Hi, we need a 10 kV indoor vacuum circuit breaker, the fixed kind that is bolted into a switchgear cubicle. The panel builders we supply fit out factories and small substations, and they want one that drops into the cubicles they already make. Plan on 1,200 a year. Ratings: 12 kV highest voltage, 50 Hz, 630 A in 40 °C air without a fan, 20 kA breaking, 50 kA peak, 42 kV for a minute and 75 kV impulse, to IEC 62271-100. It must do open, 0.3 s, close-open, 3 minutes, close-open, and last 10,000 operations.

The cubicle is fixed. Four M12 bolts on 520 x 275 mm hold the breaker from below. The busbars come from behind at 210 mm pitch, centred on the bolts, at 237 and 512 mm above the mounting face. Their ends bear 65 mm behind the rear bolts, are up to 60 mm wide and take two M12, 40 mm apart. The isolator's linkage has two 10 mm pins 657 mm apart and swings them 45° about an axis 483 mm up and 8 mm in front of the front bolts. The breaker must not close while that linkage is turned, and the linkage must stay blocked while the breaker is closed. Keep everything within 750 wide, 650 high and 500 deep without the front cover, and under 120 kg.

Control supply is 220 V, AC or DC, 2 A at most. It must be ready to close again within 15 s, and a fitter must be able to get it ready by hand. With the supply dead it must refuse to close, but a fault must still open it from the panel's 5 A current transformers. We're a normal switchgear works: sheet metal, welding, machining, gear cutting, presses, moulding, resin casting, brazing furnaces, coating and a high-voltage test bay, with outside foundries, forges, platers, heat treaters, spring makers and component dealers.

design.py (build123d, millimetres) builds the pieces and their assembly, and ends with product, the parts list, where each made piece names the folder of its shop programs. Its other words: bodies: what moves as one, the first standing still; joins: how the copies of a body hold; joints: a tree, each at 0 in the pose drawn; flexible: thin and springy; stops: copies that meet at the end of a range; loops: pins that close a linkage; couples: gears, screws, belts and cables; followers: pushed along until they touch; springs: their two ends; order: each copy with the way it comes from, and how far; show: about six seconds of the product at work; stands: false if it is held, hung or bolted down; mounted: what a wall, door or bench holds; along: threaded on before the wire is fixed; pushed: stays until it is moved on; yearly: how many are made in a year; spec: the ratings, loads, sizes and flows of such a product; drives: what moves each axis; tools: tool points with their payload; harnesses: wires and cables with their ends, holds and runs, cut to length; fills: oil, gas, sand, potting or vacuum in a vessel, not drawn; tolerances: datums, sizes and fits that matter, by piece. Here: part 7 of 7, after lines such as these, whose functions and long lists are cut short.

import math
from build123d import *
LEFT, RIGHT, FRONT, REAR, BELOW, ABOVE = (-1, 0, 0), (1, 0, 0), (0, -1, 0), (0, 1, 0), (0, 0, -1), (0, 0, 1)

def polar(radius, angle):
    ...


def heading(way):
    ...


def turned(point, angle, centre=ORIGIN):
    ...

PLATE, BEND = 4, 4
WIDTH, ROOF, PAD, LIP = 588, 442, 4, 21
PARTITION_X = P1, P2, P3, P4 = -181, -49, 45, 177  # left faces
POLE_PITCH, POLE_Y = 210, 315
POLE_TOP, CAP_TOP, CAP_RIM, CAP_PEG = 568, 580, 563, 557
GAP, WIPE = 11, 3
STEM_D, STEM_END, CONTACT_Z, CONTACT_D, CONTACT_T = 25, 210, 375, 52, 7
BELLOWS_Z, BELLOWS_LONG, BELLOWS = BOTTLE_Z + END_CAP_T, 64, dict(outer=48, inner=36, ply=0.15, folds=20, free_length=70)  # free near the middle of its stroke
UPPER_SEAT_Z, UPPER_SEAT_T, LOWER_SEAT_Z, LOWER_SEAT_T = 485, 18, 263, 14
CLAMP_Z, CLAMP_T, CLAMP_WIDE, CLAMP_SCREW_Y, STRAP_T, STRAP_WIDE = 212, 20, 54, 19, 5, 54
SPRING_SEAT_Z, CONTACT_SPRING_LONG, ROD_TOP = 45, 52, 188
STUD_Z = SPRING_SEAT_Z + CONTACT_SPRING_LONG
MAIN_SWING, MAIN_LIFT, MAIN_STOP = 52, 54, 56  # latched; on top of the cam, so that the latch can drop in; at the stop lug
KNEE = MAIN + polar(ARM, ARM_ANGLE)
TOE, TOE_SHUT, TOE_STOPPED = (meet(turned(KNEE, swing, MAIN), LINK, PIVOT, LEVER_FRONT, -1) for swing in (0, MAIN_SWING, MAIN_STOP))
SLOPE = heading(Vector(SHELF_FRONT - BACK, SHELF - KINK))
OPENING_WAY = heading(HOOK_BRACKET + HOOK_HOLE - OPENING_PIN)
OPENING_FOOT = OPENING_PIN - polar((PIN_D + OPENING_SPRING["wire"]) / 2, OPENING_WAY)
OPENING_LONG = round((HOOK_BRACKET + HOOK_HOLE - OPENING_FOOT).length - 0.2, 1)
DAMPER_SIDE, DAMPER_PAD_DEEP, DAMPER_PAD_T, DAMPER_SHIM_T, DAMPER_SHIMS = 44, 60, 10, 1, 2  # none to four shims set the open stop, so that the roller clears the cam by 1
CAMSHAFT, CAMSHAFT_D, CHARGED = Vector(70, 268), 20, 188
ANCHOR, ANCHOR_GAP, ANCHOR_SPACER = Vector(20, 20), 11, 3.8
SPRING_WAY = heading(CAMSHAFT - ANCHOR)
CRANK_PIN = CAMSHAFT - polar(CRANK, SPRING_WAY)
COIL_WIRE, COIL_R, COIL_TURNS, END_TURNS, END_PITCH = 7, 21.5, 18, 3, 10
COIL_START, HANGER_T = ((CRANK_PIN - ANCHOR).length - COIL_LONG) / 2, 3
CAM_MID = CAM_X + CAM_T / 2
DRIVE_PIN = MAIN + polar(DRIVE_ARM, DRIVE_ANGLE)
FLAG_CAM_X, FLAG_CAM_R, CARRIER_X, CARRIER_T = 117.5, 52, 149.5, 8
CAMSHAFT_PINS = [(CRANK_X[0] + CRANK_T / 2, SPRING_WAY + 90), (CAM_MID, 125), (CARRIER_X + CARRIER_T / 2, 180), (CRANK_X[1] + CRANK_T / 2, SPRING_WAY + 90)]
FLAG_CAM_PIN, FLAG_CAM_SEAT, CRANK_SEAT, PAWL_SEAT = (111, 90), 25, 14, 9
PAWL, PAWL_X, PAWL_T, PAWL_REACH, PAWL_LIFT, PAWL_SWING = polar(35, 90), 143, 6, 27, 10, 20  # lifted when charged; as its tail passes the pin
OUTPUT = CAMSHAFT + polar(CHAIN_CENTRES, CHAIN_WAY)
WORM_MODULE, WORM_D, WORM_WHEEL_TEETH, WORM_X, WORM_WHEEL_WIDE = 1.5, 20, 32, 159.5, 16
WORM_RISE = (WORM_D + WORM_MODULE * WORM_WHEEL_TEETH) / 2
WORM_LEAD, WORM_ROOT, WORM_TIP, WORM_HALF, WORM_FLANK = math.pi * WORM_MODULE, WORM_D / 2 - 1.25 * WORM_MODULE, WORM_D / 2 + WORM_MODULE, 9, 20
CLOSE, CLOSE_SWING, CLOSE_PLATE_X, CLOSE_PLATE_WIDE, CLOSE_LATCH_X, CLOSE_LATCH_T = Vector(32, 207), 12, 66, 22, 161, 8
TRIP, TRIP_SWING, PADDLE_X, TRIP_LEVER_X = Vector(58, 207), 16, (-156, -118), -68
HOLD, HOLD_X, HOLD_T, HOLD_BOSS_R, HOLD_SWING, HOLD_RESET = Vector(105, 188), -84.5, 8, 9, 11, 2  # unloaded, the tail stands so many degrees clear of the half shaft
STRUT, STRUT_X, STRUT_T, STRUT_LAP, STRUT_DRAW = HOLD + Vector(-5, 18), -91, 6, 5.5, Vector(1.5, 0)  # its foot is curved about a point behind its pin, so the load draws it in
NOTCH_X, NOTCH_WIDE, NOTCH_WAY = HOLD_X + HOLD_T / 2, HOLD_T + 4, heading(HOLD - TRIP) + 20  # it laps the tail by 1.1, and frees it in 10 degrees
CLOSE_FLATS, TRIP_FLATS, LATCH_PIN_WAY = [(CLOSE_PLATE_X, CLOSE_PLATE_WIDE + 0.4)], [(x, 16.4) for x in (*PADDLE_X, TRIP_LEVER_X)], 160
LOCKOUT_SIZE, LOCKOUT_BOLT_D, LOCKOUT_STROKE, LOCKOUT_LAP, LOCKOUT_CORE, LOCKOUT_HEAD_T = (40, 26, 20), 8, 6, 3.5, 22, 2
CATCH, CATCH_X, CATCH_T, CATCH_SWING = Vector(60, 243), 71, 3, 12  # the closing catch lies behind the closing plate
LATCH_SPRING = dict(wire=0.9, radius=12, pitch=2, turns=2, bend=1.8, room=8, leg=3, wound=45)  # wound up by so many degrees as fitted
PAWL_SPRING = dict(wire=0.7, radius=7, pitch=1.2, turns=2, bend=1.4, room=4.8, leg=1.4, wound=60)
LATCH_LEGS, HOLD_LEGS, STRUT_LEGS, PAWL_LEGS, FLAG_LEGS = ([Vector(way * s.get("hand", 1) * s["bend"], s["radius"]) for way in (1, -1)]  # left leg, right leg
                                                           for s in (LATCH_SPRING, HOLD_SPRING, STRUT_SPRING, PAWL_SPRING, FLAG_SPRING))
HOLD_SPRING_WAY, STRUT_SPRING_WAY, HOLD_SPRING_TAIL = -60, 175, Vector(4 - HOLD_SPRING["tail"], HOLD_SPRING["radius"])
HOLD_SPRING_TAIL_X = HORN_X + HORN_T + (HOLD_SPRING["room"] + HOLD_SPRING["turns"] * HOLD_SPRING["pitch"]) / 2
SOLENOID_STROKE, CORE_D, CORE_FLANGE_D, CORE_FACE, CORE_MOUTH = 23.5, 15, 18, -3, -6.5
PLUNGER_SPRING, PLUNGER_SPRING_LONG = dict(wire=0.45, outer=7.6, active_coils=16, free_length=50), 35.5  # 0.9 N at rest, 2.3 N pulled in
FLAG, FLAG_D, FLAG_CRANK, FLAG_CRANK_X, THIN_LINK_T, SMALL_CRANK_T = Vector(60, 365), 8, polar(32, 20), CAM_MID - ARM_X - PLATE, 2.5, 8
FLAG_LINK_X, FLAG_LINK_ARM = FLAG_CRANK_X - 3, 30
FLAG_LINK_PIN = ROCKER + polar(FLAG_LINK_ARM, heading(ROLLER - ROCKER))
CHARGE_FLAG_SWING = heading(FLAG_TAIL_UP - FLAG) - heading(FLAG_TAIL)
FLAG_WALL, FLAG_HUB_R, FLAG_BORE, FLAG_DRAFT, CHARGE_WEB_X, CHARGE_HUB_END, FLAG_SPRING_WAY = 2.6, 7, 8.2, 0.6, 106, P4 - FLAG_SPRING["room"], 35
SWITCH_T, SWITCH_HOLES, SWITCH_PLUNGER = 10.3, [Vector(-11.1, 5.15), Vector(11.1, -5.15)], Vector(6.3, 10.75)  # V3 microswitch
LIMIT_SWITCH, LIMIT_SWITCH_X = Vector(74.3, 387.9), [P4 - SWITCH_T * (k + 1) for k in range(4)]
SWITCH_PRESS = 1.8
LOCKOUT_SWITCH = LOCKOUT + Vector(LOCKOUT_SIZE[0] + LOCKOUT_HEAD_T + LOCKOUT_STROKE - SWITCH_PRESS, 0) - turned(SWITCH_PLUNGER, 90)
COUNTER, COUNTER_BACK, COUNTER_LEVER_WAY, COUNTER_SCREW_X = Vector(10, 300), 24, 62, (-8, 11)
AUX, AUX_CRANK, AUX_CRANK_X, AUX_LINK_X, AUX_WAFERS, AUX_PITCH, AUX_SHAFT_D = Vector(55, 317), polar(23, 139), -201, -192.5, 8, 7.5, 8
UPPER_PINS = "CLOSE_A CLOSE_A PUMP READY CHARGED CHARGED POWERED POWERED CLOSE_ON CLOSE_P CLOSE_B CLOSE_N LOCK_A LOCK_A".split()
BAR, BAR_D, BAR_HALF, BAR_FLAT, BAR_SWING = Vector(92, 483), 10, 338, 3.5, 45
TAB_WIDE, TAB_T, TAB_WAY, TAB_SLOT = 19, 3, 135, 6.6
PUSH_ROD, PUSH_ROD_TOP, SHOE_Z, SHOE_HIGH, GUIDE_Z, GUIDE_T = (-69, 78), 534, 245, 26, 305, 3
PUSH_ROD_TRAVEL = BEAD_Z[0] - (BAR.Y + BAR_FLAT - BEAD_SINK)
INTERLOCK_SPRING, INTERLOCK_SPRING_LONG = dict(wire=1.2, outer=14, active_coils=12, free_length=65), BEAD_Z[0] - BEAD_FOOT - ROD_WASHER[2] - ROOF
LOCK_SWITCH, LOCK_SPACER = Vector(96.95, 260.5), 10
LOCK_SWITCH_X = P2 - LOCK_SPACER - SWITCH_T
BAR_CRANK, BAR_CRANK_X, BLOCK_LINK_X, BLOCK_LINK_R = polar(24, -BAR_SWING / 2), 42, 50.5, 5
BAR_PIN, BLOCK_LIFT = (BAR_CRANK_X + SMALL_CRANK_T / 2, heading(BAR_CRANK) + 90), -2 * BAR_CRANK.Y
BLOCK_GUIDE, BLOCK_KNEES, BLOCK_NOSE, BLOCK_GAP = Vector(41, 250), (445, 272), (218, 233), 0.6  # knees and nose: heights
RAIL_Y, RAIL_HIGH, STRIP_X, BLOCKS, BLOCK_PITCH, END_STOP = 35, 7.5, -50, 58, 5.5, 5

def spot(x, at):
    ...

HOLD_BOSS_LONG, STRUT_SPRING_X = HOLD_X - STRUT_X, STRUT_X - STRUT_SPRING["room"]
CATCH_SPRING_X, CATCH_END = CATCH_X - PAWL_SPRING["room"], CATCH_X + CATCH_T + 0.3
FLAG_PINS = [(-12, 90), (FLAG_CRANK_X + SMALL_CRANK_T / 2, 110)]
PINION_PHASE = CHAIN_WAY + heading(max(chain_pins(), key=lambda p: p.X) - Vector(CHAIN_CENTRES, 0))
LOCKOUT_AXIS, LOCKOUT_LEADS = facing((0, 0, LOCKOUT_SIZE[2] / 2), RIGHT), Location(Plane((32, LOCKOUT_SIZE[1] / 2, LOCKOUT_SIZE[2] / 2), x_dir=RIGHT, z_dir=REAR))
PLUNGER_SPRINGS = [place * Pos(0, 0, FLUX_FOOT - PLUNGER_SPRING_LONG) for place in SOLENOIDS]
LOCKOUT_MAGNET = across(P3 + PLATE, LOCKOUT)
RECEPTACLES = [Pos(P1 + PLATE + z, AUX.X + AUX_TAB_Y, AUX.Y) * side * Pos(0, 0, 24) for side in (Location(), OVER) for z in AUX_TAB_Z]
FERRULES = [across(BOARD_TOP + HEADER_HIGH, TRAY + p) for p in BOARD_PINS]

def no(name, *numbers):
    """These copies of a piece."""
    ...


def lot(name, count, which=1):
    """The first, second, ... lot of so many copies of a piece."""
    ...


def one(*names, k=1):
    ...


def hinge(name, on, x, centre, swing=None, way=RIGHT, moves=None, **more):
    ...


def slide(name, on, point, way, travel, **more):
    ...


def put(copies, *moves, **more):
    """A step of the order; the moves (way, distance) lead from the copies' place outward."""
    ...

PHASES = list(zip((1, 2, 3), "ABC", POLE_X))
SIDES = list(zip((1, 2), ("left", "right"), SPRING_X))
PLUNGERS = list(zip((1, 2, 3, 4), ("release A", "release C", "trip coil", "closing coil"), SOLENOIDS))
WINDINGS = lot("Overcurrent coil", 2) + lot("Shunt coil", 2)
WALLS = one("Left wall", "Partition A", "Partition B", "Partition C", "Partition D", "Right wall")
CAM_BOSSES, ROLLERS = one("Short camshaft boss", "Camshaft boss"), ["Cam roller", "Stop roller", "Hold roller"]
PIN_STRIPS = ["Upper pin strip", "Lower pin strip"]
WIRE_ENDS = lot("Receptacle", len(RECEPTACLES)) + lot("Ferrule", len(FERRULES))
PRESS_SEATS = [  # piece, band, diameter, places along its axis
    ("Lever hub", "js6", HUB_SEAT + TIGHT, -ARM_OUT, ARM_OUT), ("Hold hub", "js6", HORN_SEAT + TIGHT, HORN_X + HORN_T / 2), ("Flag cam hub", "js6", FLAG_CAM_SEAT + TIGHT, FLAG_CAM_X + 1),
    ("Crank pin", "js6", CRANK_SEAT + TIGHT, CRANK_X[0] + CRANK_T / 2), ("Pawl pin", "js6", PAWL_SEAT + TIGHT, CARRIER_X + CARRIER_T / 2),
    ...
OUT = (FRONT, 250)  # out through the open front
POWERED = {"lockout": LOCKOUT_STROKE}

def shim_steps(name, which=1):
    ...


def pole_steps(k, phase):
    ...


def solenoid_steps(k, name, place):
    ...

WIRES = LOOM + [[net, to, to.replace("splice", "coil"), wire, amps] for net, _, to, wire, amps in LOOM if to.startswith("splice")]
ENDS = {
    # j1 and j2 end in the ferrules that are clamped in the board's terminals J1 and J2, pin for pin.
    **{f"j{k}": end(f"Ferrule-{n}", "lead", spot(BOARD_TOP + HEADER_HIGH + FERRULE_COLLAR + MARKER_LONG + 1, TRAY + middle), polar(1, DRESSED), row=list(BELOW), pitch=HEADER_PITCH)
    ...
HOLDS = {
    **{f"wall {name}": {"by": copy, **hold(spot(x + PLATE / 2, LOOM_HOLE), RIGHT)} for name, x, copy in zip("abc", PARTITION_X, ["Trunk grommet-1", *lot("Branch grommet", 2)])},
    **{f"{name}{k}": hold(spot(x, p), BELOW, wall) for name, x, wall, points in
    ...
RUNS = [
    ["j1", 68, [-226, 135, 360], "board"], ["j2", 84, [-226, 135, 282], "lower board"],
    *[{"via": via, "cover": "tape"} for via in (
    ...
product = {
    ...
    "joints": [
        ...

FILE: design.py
        hinge("closing catch", "frame", CATCH_X, CATCH, [0, CATCH_SWING], LEFT),
        hinge("trip shaft", "frame", TRIP_LEVER_X, TRIP, [0, TRIP_SWING], LEFT),
        *[slide(name, "frame", place.position, place.z_axis.direction, [0, SOLENOID_STROKE], after=after)
          for (k, name, place), after in zip(PLUNGERS, [{"trip shaft": TRIP_SWING}] * 2 + [{}, POWERED])],
        slide("lockout", "frame", (LOCKOUT_MAGNET * LOCKOUT_AXIS).position, REAR, [0, LOCKOUT_STROKE]),
        slide("lockout switch", "frame", spot(P3 + PLATE + SWITCH_T / 2, LOCKOUT_SWITCH + turned(SWITCH_PLUNGER, 90)), REAR, [0, 2.2]),
        hinge("flag link", "rocker", FLAG_LINK_X, FLAG_LINK_PIN, [-35, 5]),
        hinge("position flag", "frame", 0, FLAG, [0, 30], LEFT),
        hinge("counter", "frame", 20, COUNTER, [0, 35]),
        hinge("charge flag", "frame", FLAG_CAM_X, FLAG, [0, CHARGE_FLAG_SWING + 0.5]),
        *[slide(f"limit switch {k}", "frame", spot(x + SWITCH_T / 2, LIMIT_SWITCH - SWITCH_PLUNGER), ABOVE, [0, 2.2]) for k, x in enumerate(LIMIT_SWITCH_X, 1)],
        hinge("switch link", "main shaft", AUX_LINK_X, KNEE, [-60, 0]),
        hinge("auxiliary switch", "frame", P1, AUX, [0, 95]),
        hinge("interlock", "frame", 0, BAR, [0, BAR_SWING]),
        hinge("interlock link", "interlock", BLOCK_LINK_X, BAR + BAR_CRANK, [-BAR_SWING - 1, 1]),
        slide("push rod", "frame", (*PUSH_ROD, ROOF), BELOW, [0, PUSH_ROD_TRAVEL]),
        slide("interlock switch", "frame", spot(LOCK_SWITCH_X + SWITCH_T / 2, LOCK_SWITCH + turned(SWITCH_PLUNGER, 90)), FRONT, [0, SWITCH_PRESS]),
    ],
    "loops": [
        *[{"between": [f"{side} spring", "camshaft"], "at": spot(x, CRANK_PIN), "axis": RIGHT} for k, side, x in SIDES],
        {"between": ["drive link", "main shaft"], "at": spot(CAM_MID, DRIVE_PIN), "axis": RIGHT},
        *[{"between": [f"link {p}", f"lever {p}"], "at": spot(x, TOE), "axis": RIGHT} for k, p, x in PHASES],
        {"between": ["flag link", "position flag"], "at": spot(FLAG_LINK_X, FLAG + FLAG_CRANK), "axis": RIGHT},
        {"between": ["switch link", "auxiliary switch"], "at": spot(AUX_LINK_X, AUX + AUX_CRANK), "axis": RIGHT},
        {"between": ["interlock link", "frame"], "type": "slot", "at": spot(BLOCK_LINK_X, BLOCK_GUIDE), "axis": RIGHT, "along": ABOVE},
    ],
    "couples": [
        {"follows": "chain wheel", "drive": "motor", "between": one("Chain wheel", "Chain pinion"), "belt": "Chain-1"},
        {"follows": "worm wheel", "drive": "hand crank", "ratio": -1 / WORM_WHEEL_TEETH, "between": one("Worm wheel", "Worm")},
    ],
    "followers": [
        {"joint": "closing latch", "between": ["Closing plate-1", "Strike pin-4"], "toward": -1},
        {"joint": "closing catch", "between": one("Closing catch", "Roller pin", "Lockout finger"), "toward": 1},
        {"joint": "trip shaft", "between": ["Trip lever-1", "Strike pin-3"], "toward": -1},
        {"joint": "drive pawl", "between": one("Drive pawl", "Ratchet hub", "Lift pin"), "toward": -1},
        *[{"joint": f"contact {p}", "between": [f"Lower stud-{k}", f"Link pin-{8 + k}"], "toward": 1} for k, p, x in PHASES],
        *[{"joint": f"wipe {p}", "between": [f"Spring seat-{k}", f"Link pin-{8 + k}"], "toward": -1} for k, p, x in PHASES],
        {"joint": "hold strut", "between": one("Hold strut", "Hold roller"), "toward": -1},
        {"joint": "horn", "between": one("Interlock horn", "Horn pin"), "pushed": True},
        {"joint": "damper", "between": one("Damper rod", "Latch sector"), "toward": 1},
        {"joint": "charge flag", "between": one("Charge flag", "Flag cam"), "toward": -1},
        *[{"joint": f"limit switch {k}", "between": [f"Microswitch plunger-{k}", "Switch striker-1"], "toward": -1} for k in (1, 2, 3, 4)],
        {"joint": "counter", "between": one("Counter lever", "Position flag"), "toward": 1},
        {"joint": "push rod", "between": one("Ball nut", "Rod tab"), "toward": -1},
        {"joint": "interlock switch", "between": ["Microswitch plunger-5", "Interlock shoe-1"], "toward": 1},
        {"joint": "lockout switch", "between": ["Microswitch plunger-6", "Lockout bolt-1"], "toward": -1},
    ],
    "stops": [
        {"joint": "main shaft", "at": 0, "between": one("Latch sector", "Damper rod")},
        {"joint": "main shaft", "at": MAIN_STOP, "between": one("Latch sector", "Stop lug")},
        *[{"joint": "hold pawl", "at": end, "between": one("Hold pawl", "Pawl lug")} for end in (0, HOLD_SWING)],
        {"joint": "hold strut", "at": 0, "between": one("Hold strut", "Strut buffer")},
        *[{"joint": f"wipe {p}", "at": 0, "between": one("Spring seat", "Keeper washer", k=k)} for k, p, x in PHASES],
        {"joint": "charge flag", "at": 0, "between": ["Switch striker-1", "Stop pin-4"]},
        *[{"joint": name, "at": end, "between": one(*names, k=k)} for k, name, place in PLUNGERS
          for end, names in ((0, ("Coil plunger", "Plunger bush")), (SOLENOID_STROKE, ("Residual shim", "Coil core")))],
        # The bar is stopped through the ball nuts, when a clip of the push rod meets the rod guide
        {"joint": "interlock", "at": 0, "between": ["Rod tab-1", "Ball nut-2"]},
        {"joint": "interlock", "at": BAR_SWING, "between": one("Rod tab", "Ball nut")},
    ],
    "springs": [
        *[{"copy": f"Closing spring-{k}", "from": [f"{side} anchor", spot(x, ANCHOR + polar(COIL_START, SPRING_WAY))],
           "to": [f"{side} spring", spot(x, CRANK_PIN - polar(COIL_START, SPRING_WAY))]} for k, side, x in SIDES],
        *[spring for k, p, x in PHASES for spring in [
            {"copy": f"Opening spring-{k}", "from": [f"lever {p}", spot(x, OPENING_FOOT)], "to": ["frame", spot(x, OPENING_FOOT + polar(OPENING_LONG, OPENING_WAY))]},
            {"copy": f"Contact spring-{k}", "from": [f"wipe {p}", [x, POLE_Y, SPRING_SEAT_Z]], "to": [f"contact {p}", [x, POLE_Y, STUD_Z]]},
            {"copy": f"Bellows-{k}", "from": ["frame", [x, POLE_Y, BELLOWS_Z]], "to": [f"contact {p}", [x, POLE_Y, BELLOWS_Z + BELLOWS_LONG]]},
            {"copy": f"Flexible link-{k}", "from": ["frame", [x, POLE_Y + 17, LOWER_SEAT_Z]], "to": [f"contact {p}", [x, POLE_Y + 17, CLAMP_Z]]}]],
        *[{"copy": f"Plunger spring-{k}", "from": [name, list(place.position)], "to": ["frame", list((place * Pos(0, 0, PLUNGER_SPRING_LONG)).position)]}
          for (k, name, _), place in zip(PLUNGERS, PLUNGER_SPRINGS)],
        *[{"copy": f"Latch spring-{k}", "from": [body, spot(x - LATCH_SPRING["room"] - 2, p + LATCH_LEGS[0])], "to": ["frame", spot(x + 2, p + LATCH_LEGS[1])]}
          for k, (body, x, p) in enumerate((("trip shaft", P2, TRIP), ("closing latch", P4, CLOSE)), 1)],
        {"copy": "Hold spring-1", "from": ["hold pawl", spot(NOTCH_X, HOLD + turned(HOLD_LEGS[0], HOLD_SPRING_WAY))], "to": ["frame", spot(HOLD_SPRING_TAIL_X, HOLD + turned(HOLD_SPRING_TAIL, HOLD_SPRING_WAY))]},
        {"copy": "Strut spring-1", "from": ["hold pawl", spot(STRUT_SPRING_X - 2, STRUT + turned(STRUT_LEGS[0], STRUT_SPRING_WAY))],
         "to": ["hold strut", spot(STRUT_X + 2, STRUT + turned(STRUT_LEGS[1], STRUT_SPRING_WAY))]},
        {"copy": "Pawl spring-1", "from": ["camshaft", spot(PAWL_X - PAWL_SPRING["room"] - 1, CAMSHAFT + PAWL + PAWL_LEGS[0])], "to": ["drive pawl", spot(PAWL_X + 1, CAMSHAFT + PAWL + PAWL_LEGS[1])]},
        {"copy": "Pawl spring-2", "from": ["frame", spot(CATCH_SPRING_X - 1, CATCH + PAWL_LEGS[0])], "to": ["closing catch", spot(CATCH_X + 1, CATCH + PAWL_LEGS[1])]},
        {"copy": "Flag spring-1", "from": ["charge flag", spot(CHARGE_HUB_END - 1, FLAG + turned(FLAG_LEGS[0], FLAG_SPRING_WAY))], "to": ["frame", spot(P4 + 1, FLAG + turned(FLAG_LEGS[1], FLAG_SPRING_WAY))]},
        {"copy": "Interlock spring-1", "from": ["frame", [*PUSH_ROD, ROOF]], "to": ["push rod", [*PUSH_ROD, ROOF + INTERLOCK_SPRING_LONG]]},
    ],
    "harnesses": [{"name": "Loom", "ends": ENDS, "holds": HOLDS, "runs": RUNS, "wires": WIRES}],
    "drives": [
        {"joint": "motor", "by": one("Gearmotor", "Gearmotor output"), "rated": 25, "peak": 50, "speed": 72, "brake": False},
        *[{"joint": name, "by": [wound, f"Coil plunger-{k}"], "rated": rated, "peak": peak, "speed": 1500, "brake": False}  # as the pin meets its lever, and at the cup's mouth; both for a stroke only
          for (k, name, place), wound, (rated, peak) in zip(PLUNGERS, WINDINGS, [(11, 32), (11, 32), (14, 36), (14.5, 36)])],
        {"joint": "lockout", "by": one("Lockout magnet", "Lockout bolt"), "rated": 2, "peak": 8, "speed": 300, "brake": False},
    ],
    "tools": [{"on": f"Contact-{k}", "at": [x, POLE_Y + 15, CONTACT_Z], "payload_kg": 0} for k, p, x in PHASES],  # the moving contacts carry current, and no weight
    "fills": [{"in": f"Envelope-{k}", "of": "vacuum", "litres": 0.55} for k, p, x in PHASES],
    "tolerances": {piece: {"features": [{"at": [d / 2, 0, z], "size": size} for name, size, d, *places in PRESS_SEATS if name == piece for z in places]} for piece, *_ in PRESS_SEATS},
    "stands": False,
    "mounted": lot("Threaded boss", 4),
    "order": [
        # The case is welded on mandrels, its bosses are bored in line, and it is coated; then its bearings go in.
        put("Base plate-1"), put(lot("Threaded boss", 4), (BELOW, 20)), put(lot("Lever lug", 6) + lot("Anchor lug", 4) + WALLS, (ABOVE, 30)), put("Damper pad-1", (REAR, 80)),
        put(lot("Main boss", 4) + CAM_BOSSES, (LEFT, 22), OUT), put("Race boss-1", (RIGHT, 10), OUT), put("Hood-1", (ABOVE, 450)), put("Threaded boss-5", (REAR, 20)), put("Rod post-1", (ABOVE, 20)), put(one("Stop lug", "Pawl lug"), OUT),
        put(lot("Bracket nut", 6), (spot(0, polar(1, SLOPE + 90)), 10)),
        put("Interlock link-1", (spot(0, polar(1, 248)), 47), OUT),
        put(lot("Main bush", 4) + lot("Needle bearing", 2) + lot("Latch bush", 2), (LEFT, 22), OUT), put([*lot("Latch housing", 2), *no("Stop pin", 1, 2, 3, 4, 6), "Lift pin-1"], (RIGHT, 46), OUT),
        put(lot("Latch bearing", 2), (RIGHT, 12), OUT),
        {"group": "brake", "steps": [put("Brake collar-1"), put("Freewheel race-1", (RIGHT, 12)), *[put(copy, (ABOVE, 35)) for copy in one("Brake washer", "Brake disc springs", "Brake screw")]]},
        put("@brake", (RIGHT, 10), OUT), put("Race washer-1", OUT), put("Race bolt-1", (RIGHT, 22), OUT), put("Freewheel-1", (RIGHT, 10), OUT),
        put("Earthing washer-1", (REAR, 10)), put("Earthing bolt-1", (REAR, 30)), put("Grommet-1", (ABOVE, 10)),
        put(["Bonding washer-1", "Trunk grommet-1", *lot("Branch grommet", 2)], (RIGHT, 10), OUT), put("Bonding screw-1", (RIGHT, 10), OUT),
        # Journals, latches and damper
        put("Inner journal-1", (LEFT, 48), OUT), put("Inner journal-2", (RIGHT, 48), OUT), put("Outer journal-1", (LEFT, 81), OUT), put("Outer journal-2", (RIGHT, 81), OUT),
        *[put(shim, (ABOVE, 10), OUT) for shim in lot("Damper shim", DAMPER_SHIMS)], put(one("Oil damper", "Damper rod"), (ABOVE, 3), (FRONT, 100), (ABOVE, 15), OUT),
        put(lot("Damper screw", 4), (BELOW, 20)),
        *[{"group": name.lower(), "steps": [put(one(name)), put(one(f"{name} bearing"), (RIGHT, 20))]} for name in ROLLERS],
        {"group": "sector", "steps": [put("Latch sector-1"), put("Roller stud-1", (LEFT, 25)), put("@hold roller", (RIGHT, 15)), put("Roller clip-1", (FRONT, 15))]},
        put(["@sector", "Drive arm-1"], (ABOVE, 10), OUT),
        {"group": "horn", "steps": [put("Hold hub-1"), put("Interlock horn-1", (LEFT, 10))]},
        {"group": "strut", "steps": [put("Strut pin-1"), put("Strut spring-1", (RIGHT, 35)), put("Hold strut-1", (RIGHT, 20))]},
        {"group": "hold pawl", "steps": [put("Hold pawl-1"), put("Hold bush-1", (LEFT, 15)), put("Strut buffer-1", (LEFT, 10)), put("@strut", (LEFT, 20)), put("@horn", (RIGHT, 10)), put("Hold spring-1", (RIGHT, 40))]},
        put("@hold pawl", OUT), put(lot("Grip ring", 2), OUT), put("Hold shaft-1", (LEFT, 260)), *shim_steps("Hold shim"), put(lot("Hold clip", 2), OUT),
        put("Stop pin-5", (RIGHT, 25), OUT), put("Horn pin-1", (LEFT, 37), OUT),
        put("Latch spring-1", (LEFT, 8), OUT), put("Trip shaft-1", (LEFT, 260)), *shim_steps("Latch shim"), put(lot("Latch clip", 2), OUT),
        # Pole levers, with their links, arms and opening springs
        put(lot("Spring bracket", 3), OUT), put(lot("Bracket screw", 6), (spot(0, polar(1, SLOPE - 90)), 14), OUT),
        *[step for k, p, x in PHASES for pins in [[2 + k, 5 + k, *([k - 1] if k > 1 else [])]] for step in [
            {"group": f"lever {p}", "steps": [
                put(no("Lever hub", k)), put(no("Pole lever", 2 * k - 1), (LEFT, 10)), put(no("Pole lever", 2 * k), (RIGHT, 10)), put(lot("Pole link", 2, k), (ABOVE, 30)),
                put(lot("Link spacer", 2, k), (FRONT, 70)), put(lot("Pole arm", 2, k) + no("Opening spring", k), (ABOVE, 30)),
                put(no("Link pin", *pins), (RIGHT, 40)), put(no("Link clip", *pins), (FRONT, 15))]},
            put(f"@lever {p}", (FRONT, 70), (ABOVE, 30), (FRONT, 270))]],
        put("Lever shaft-1", (RIGHT, 540)), *shim_steps("Pivot shim"), put(lot("Pivot clip", 2), (FRONT, 20)),
        put(one("Auxiliary switch", "Auxiliary shaft"), (RIGHT, 42), OUT), put(lot("Auxiliary screw", 4), (LEFT, 12), OUT),
        put("Switch link-1", OUT), put("Long link pin-1", (LEFT, 42), OUT), put("Link clip-13", OUT),
        # The main shaft is threaded through its arms and sleeves, by the hole in the side wall.
        put(lot("Arm sleeve", 3) + lot("Main shim", 2), (ABOVE, 10), OUT), put(lot("End sleeve", 2), (ABOVE, 10), OUT),
        put("Main shaft-1", (RIGHT, 540)), put("Main circlip-1", (LEFT, 12), OUT), put("Main circlip-2", (RIGHT, 12), OUT),
        put("Hole plug-1", (LEFT, 20)), put("Hole plug-2", (RIGHT, 20)),
        # Poles
        *[step for k, p, x in PHASES for step in pole_steps(k, p)],
        # Closing lockout
        put(one("Microswitch", "Microswitch plunger", k=6), (RIGHT, 5), OUT), put(lot("Lockout switch screw", 2), (RIGHT, 18), OUT),

        put(one("Lockout magnet", "Lockout bolt"), (RIGHT, 5), OUT), put(lot("Lockout washer", 2), (LEFT, 5), OUT), put(lot("Lockout screw", 2), (LEFT, 12), OUT),
        # Rocker and drive links
        {"group": "rocker", "steps": [
            put("Lever hub-4"), put("Rocker arm-1", (LEFT, 10)), put("Rocker clevis pin-1", (RIGHT, 15)), put("Rocker arm-2", (RIGHT, 10)), put(lot("Drive link", 2), (BELOW, 30)),
            put("@cam roller", (FRONT, 30)), put("Roller pin-1", (RIGHT, 50)), put("Flag link-1", (LEFT, 10)), put(["Link clip-12", "Clevis clip-3"], (FRONT, 10))]},
        put("@rocker", OUT), put("Rocker shaft-1", (RIGHT, 260)), *shim_steps("Pivot shim", 2), put(no("Pivot clip", 3, 4, 5, 6), (FRONT, 14)),
        put("Short link pin-1", (RIGHT, 30), OUT), put("Link clip-14", OUT),
        {"group": "closing catch", "steps": [put("Catch post-1"), put("Pawl spring-2", (RIGHT, 15)), put("Closing catch-1", (RIGHT, 10))]},
        put("@closing catch", (RIGHT, 4.5), OUT), put("Catch washer-1", OUT), put("Catch screw-1", (RIGHT, 32), OUT), put("Link guide screw-1", (RIGHT, 12), OUT),
        # Interlock switch, trip levers and closing latch
        put(lot("Switch spacer", 2), OUT), put(one("Microswitch", "Microswitch plunger", k=5), OUT), put(lot("Interlock switch screw", 2), (LEFT, 33), OUT),
        put([*lot("Trip paddle", 2), "Trip lever-1"], OUT), put(lot("Paddle screw", 3), OUT), put("Trip pad-1", (LEFT, 8), OUT), put(lot("Pad screw", 2), OUT),
        put(lot("Pad nut", 2), (REAR, 6), (LEFT, 20), OUT),
        put("Latch spring-2", (LEFT, 20), OUT), put("Closing latch-1", (LEFT, 30), OUT), put("Closing shaft-1", (RIGHT, 260)), *shim_steps("Latch shim", 2), put(no("Latch clip", 3, 4), OUT),
        put("Latch pin-1", (spot(0, polar(1, LATCH_PIN_WAY)), 60)),
        *[step for solenoid in PLUNGERS for step in solenoid_steps(*solenoid)],
        put("@closing coil", OUT), put(no("Lockout washer", 3, 4, 5, 6), (LEFT, 5), OUT), put(lot("Closing coil screw", 4), (LEFT, 12), OUT),
        put("Lockout finger-1", OUT), put("Closing plate-1", OUT), put("Paddle screw-4", OUT),
        # Releases
        {"group": "releases", "steps": [put("Release bracket-1"), put(lot("Clinch nut", 2), (RIGHT, 5)), put(lot("Clinch nut", 2, 2), (LEFT, 5)),
                                        *[put(f"@{name}", (BELOW, 70)) for k, name, place in PLUNGERS[:3]], put(lot("Coil screw", 9), (FRONT, 12))]},
        put("@releases", OUT), put(lot("Release bracket washer", 4) + lot("Release bracket shim", 2), OUT),
        put(no("Release bracket screw", 1, 2), (LEFT, 12.5), OUT), put(no("Release bracket screw", 3, 4), (RIGHT, 12.5), OUT),
        *[put(copy, (RIGHT, 36), (BELOW, 70), OUT) for copy in one("Bonding washer", "Bonding screw", k=2)],
        # Charging shaft
        {"group": "chain wheel", "steps": [put("Ratchet hub-1"), put("Chain wheel-1", (LEFT, 10)), put("Ratchet bush-1", (LEFT, 25))]},
        {"group": "flag cam", "steps": [put("Flag cam hub-1"), put("Flag cam-1", (RIGHT, 15))]},
        {"group": "carrier", "steps": [put("Pawl pin-1"), put("Pawl spring-1", (RIGHT, 40)), put("Drive pawl-1", (RIGHT, 40)), put("Pawl carrier-1", (RIGHT, 30)),
                                       put("@stop roller", (RIGHT, 20)), put("Axle clip-1", (FRONT, 15))]},
        put("@chain wheel", (ABOVE, 15), OUT), put("@carrier", (spot(0, polar(1, 30)), 7), (ABOVE, 27), OUT), put("@flag cam", (ABOVE, 30), OUT), put("Closing cam-1", (FRONT, 10), (ABOVE, 30), OUT),
        put(one("Cam spacer", "Carrier spacer"), OUT), put(lot("Thrust washer", 2), OUT), put("Charging shaft-1", (RIGHT, 270)),
        *[put(pin, (spot(0, polar(1, way)), 42)) for pin, (x, way) in zip([*no("Camshaft pin", 2, 3), "Flag cam pin-1"], [*CAMSHAFT_PINS[1:3], FLAG_CAM_PIN])],
        # Gearmotor and hand drive go in as one, and are shimmed to the bay; then the chain, and the cranks with the closing springs at their shortest.
        {"group": "worm wheel", "steps": [put("Worm wheel-1"), put("Roller clutch-1", (RIGHT, 30))]},
        {"group": "drive", "steps": [
            put("Worm box-1"), put("Drive bush-1", (LEFT, 12)),
            {"group": "drive shaft", "steps": [put("Drive shaft-1"), put("Key-1", (spot(0, polar(1, PINION_PHASE)), 8)), put("Chain pinion-1", (RIGHT, 55))]},
            put("@drive shaft", (LEFT, 40)), put("@worm wheel", (RIGHT, 30)),
            put("Worm-1", (FRONT, 70), lead=WORM_LEAD, at=[WORM_X, OUTPUT.X, OUTPUT.Y + WORM_RISE]), put("Worm bush-1", (FRONT, 25)), put("Worm circlip-1", (FRONT, 10)),
            put(one("Gearmotor", "Gearmotor output"), (LEFT, 25), (BELOW, 80))]},
        put("@drive", OUT), put(no("Gearmotor shim", 1, 2), OUT), put("Gearmotor shim-3", OUT), put(lot("Gearmotor washer", 3), (LEFT, 14), OUT), put(lot("Gearmotor bolt", 3), (LEFT, 22), OUT),
        put(lot("Worm box screw", 3), (RIGHT, 14), OUT), put("Chain-1", in_place="threaded"),
        *[step for (k, side, x), way in zip(SIDES, (LEFT, RIGHT)) for step in [
            {"group": f"{side} spring", "steps": [put(no("Closing spring", k)), *[
                put(no(name, k), (spot(0, polar(end, SPRING_WAY)), 28), lead=END_PITCH, at=spot(x, ANCHOR)) for name, end in (("Upper hanger", 1), ("Lower hanger", -1))],
                put(one("Eye bearing inner ring", "Eye bearing outer ring", k=k), (way, 30)), put(no("Eye cheek", k, k + 2), (ABOVE, 40))]},
            {"group": f"{side} crank", "steps": [
                put(no("Spring crank", k)), put(no("Crank pin", k), (way, 20)), put(f"@{side} spring", (way, 28)), put(no("Crank washer", k), (way, 20)), put(no("Crank nut", k), (way, 18))]},
            put(f"@{side} crank", (way, 16), OUT, turn={"at": spot(x, CAMSHAFT), "axis": LEFT, "angle": 90}), put(no("Camshaft pin", 3 * k - 2), (spot(0, polar(1, SPRING_WAY + 90)), 42)),
            put(lot("Anchor spacer", 2, k), OUT), put(no("Anchor pin", k), (LEFT, 24), (ABOVE, 10), OUT), put(no("Anchor clip", k), OUT)]],
        # Switches, flags and counter
        *[put(one("Microswitch", "Microswitch plunger", k=k), OUT) for k in (1, 2, 3, 4)], put(lot("Limit switch screw", 2), (LEFT, 47), OUT),
        {"group": "counter", "steps": [put("Counter bracket-1"), put(one("Counter", "Counter lever"), (FRONT, 20)), put(lot("Counter screw", 2), (REAR, 10))]},
        put("@counter", OUT), put(lot("Fitting screw", 2), (RIGHT, 10), (ABOVE, 40), OUT),
        {"group": "charge flag", "steps": [put("Charge flag-1"), put("Switch striker-1", (FRONT, 40)), put(lot("Striker nut", 2), (BELOW, 20)),
                                           put(lot("Striker screw", 2), (FRONT, 12))]},
        put(["@charge flag", "Position flag-1", "Flag crank-1"], OUT), put("Flag spring-1", OUT), put("Flag shaft-1", (RIGHT, 350)), *shim_steps("Flag shim"), put(no("Axle clip", 2, 3), OUT),
        *[put(no("Flag pin", k), (spot(0, polar(1, way)), 55), OUT) for k, (x, way) in enumerate(FLAG_PINS, 1)],
        put("Crank clevis pin-1", (RIGHT, 16), (ABOVE, 40), OUT), put("Clevis clip-1", OUT),
        put("Switch crank-1", (LEFT, 26), OUT), put("Latch pin-2", (spot(0, polar(1, heading(AUX_CRANK) - 90)), 28), (LEFT, 20), OUT),
        put("Crank clevis pin-2", (LEFT, 16), OUT), put("Clevis clip-2", OUT),
        # Interlock
        put("Rod guide-1", OUT), put(lot("Guide screw", 2), (LEFT, 10), OUT), put(lot("Bar lug", 3), (ABOVE, 10)), put(lot("Lug screw", 6), (BELOW, 14), OUT),
        put("Bar crank-1", (ABOVE, 30)), put("Interlock bar-1", (LEFT, 630)), put(lot("Bar clip", 2), OUT), put("Bar pin-1", (spot(0, polar(1, BAR_PIN[1])), 20)),
        put("Crank clevis pin-3", (LEFT, 16)), put("Clevis clip-4", (FRONT, 10)), put("Rod bush-1", (ABOVE, 10)), put("Push rod-1", (ABOVE, 240)), put(lot("Push rod clip", 2), (LEFT, 10), OUT),
        {"group": "shoe", "steps": [put("Interlock shoe-1"), put("Shoe pin-1", (ABOVE, 12))]},
        put("@shoe", (BELOW, 19), (LEFT, 19), OUT), put("Interlock spring-1", (ABOVE, 100)), put("Rod washer-1", (ABOVE, 45)), put("Ball nut-1", (ABOVE, 45)),  # the rod is turned into the shoe
        put([*lot("End tab", 2), "Rod tab-1"], (ABOVE, 60)), put([*lot("Tab screw", 2), "Rod tab screw-1"], (spot(0, polar(1, TAB_WAY - 90)), 20)), put("Ball nut-2", (ABOVE, 30)),
        # Board and terminals
        {"group": "board", "steps": [put("Control board-1"), put(one(*PIN_STRIPS), (RIGHT, 10)), put("Board tray-1", (LEFT, 10)), put(lot("Tray screw", 4, 2), (RIGHT, 15))]},
        put("@board", OUT), put(lot("Tray screw", 4), (LEFT, 15)),
        put("Strip tray-1", OUT), put("Rail-1", (ABOVE, 20)), put(lot("Rail screw", 3), (ABOVE, 15)),
        *[put(copy, (RIGHT, 345)) for copy in ["End stop-1", *lot("Terminal block", BLOCKS), "End stop-2"]],
        *[put(lot(name, AUX_WAFERS, k), (way, 20), OUT) for name in ("Receptacle", "Wire marker") for k, way in ((1, ABOVE), (2, BELOW))],
        {"group": "upper plug", "steps": [put("Upper board terminal-1"), put(lot("Ferrule", len(UPPER_PINS)), (RIGHT, 10))]},
        {"group": "lower plug", "steps": [put("Lower board terminal-1"), put(lot("Ferrule", len(FERRULES))[len(UPPER_PINS):], (RIGHT, 10))]},
        put("@upper plug", (RIGHT, 26), OUT), put("@lower plug", (RIGHT, 14), (BELOW, 10), OUT),
        put(lot("Wire marker", len(WIRE_ENDS))[len(RECEPTACLES):], (RIGHT, 20), (FRONT, 10), (LEFT, 10), OUT),
    ],
    "show": [
        # Control power draws the lockout's bolt. The motor charges the springs, which pull the cam over dead centre on to the closing latch.
        {"move": POWERED, "seconds": 0.15},
        {"move": {"motor": 573, "camshaft": 0, "main shaft": 0}, "seconds": 2.2, "steady": True},
        {"move": {"camshaft": CHARGED - 180}, "seconds": 0.3},
        # Closing: the cam lifts the rocker, the hold strut snaps over the sector's roller, and the cranks fly on; the brake lets them sink back.
        {"move": {"closing coil": SOLENOID_STROKE}, "seconds": 0.3},
        {"move": {"camshaft": 48, "main shaft": 29}, "seconds": 0.4, "steady": True},
        {"move": {"camshaft": 116, "main shaft": MAIN_LIFT}, "seconds": 0.35, "steady": True},
        {"move": {"camshaft": 160}, "seconds": 0.1, "steady": True},
        {"move": {"camshaft": 270, "main shaft": MAIN_SWING, "closing coil": 0}, "seconds": 0.4, "steady": True},
        {"move": {"camshaft": 200, "slip brake": 70}, "seconds": 0.3},
        # Tripping, and locking open
        {"move": {"trip coil": SOLENOID_STROKE}, "seconds": 0.5},
        {"move": {"hold pawl": HOLD_SWING, "main shaft": MAIN_SWING - 1}, "seconds": 0.2},
        {"move": {"main shaft": 0}, "seconds": 0.5},
        {"move": {"hold pawl": 0}, "seconds": 0.1},
        {"move": {"trip coil": 0}, "seconds": 0.2},
        {"move": {"interlock": BAR_SWING, "lockout": 0}, "seconds": 0.6},
    ],
    "spec": {
        "volts": 10000, "amps": 630, "hz": 50, "ka": 20, "bil_kv": 75, "watts_lost": 60, "cooling": "AN", "ip": "IP00",  # it is built into a panel
        "size": [2 * BAR_HALF, None, CAP_TOP],
        "mates": [["Rail-1", "DIN rail"], ["Terminal block-1", "DIN foot"], *[[c, "M12"] for c in lot("Threaded boss", 5)], *[[c, "M12"] for c in one("Terminal", "Upper terminal")]],
        "swap": {"pull": list(ABOVE), "grip": "Left wall-1", "release": "four M12 foot bolts and the bars", "live": False, "tools": True},
        "work": [{"drive": "main shaft", "by": "spring", "out": f"contact {p}", "travel": GAP} for k, p, x in PHASES],
        "grams": 100000,
    },
}
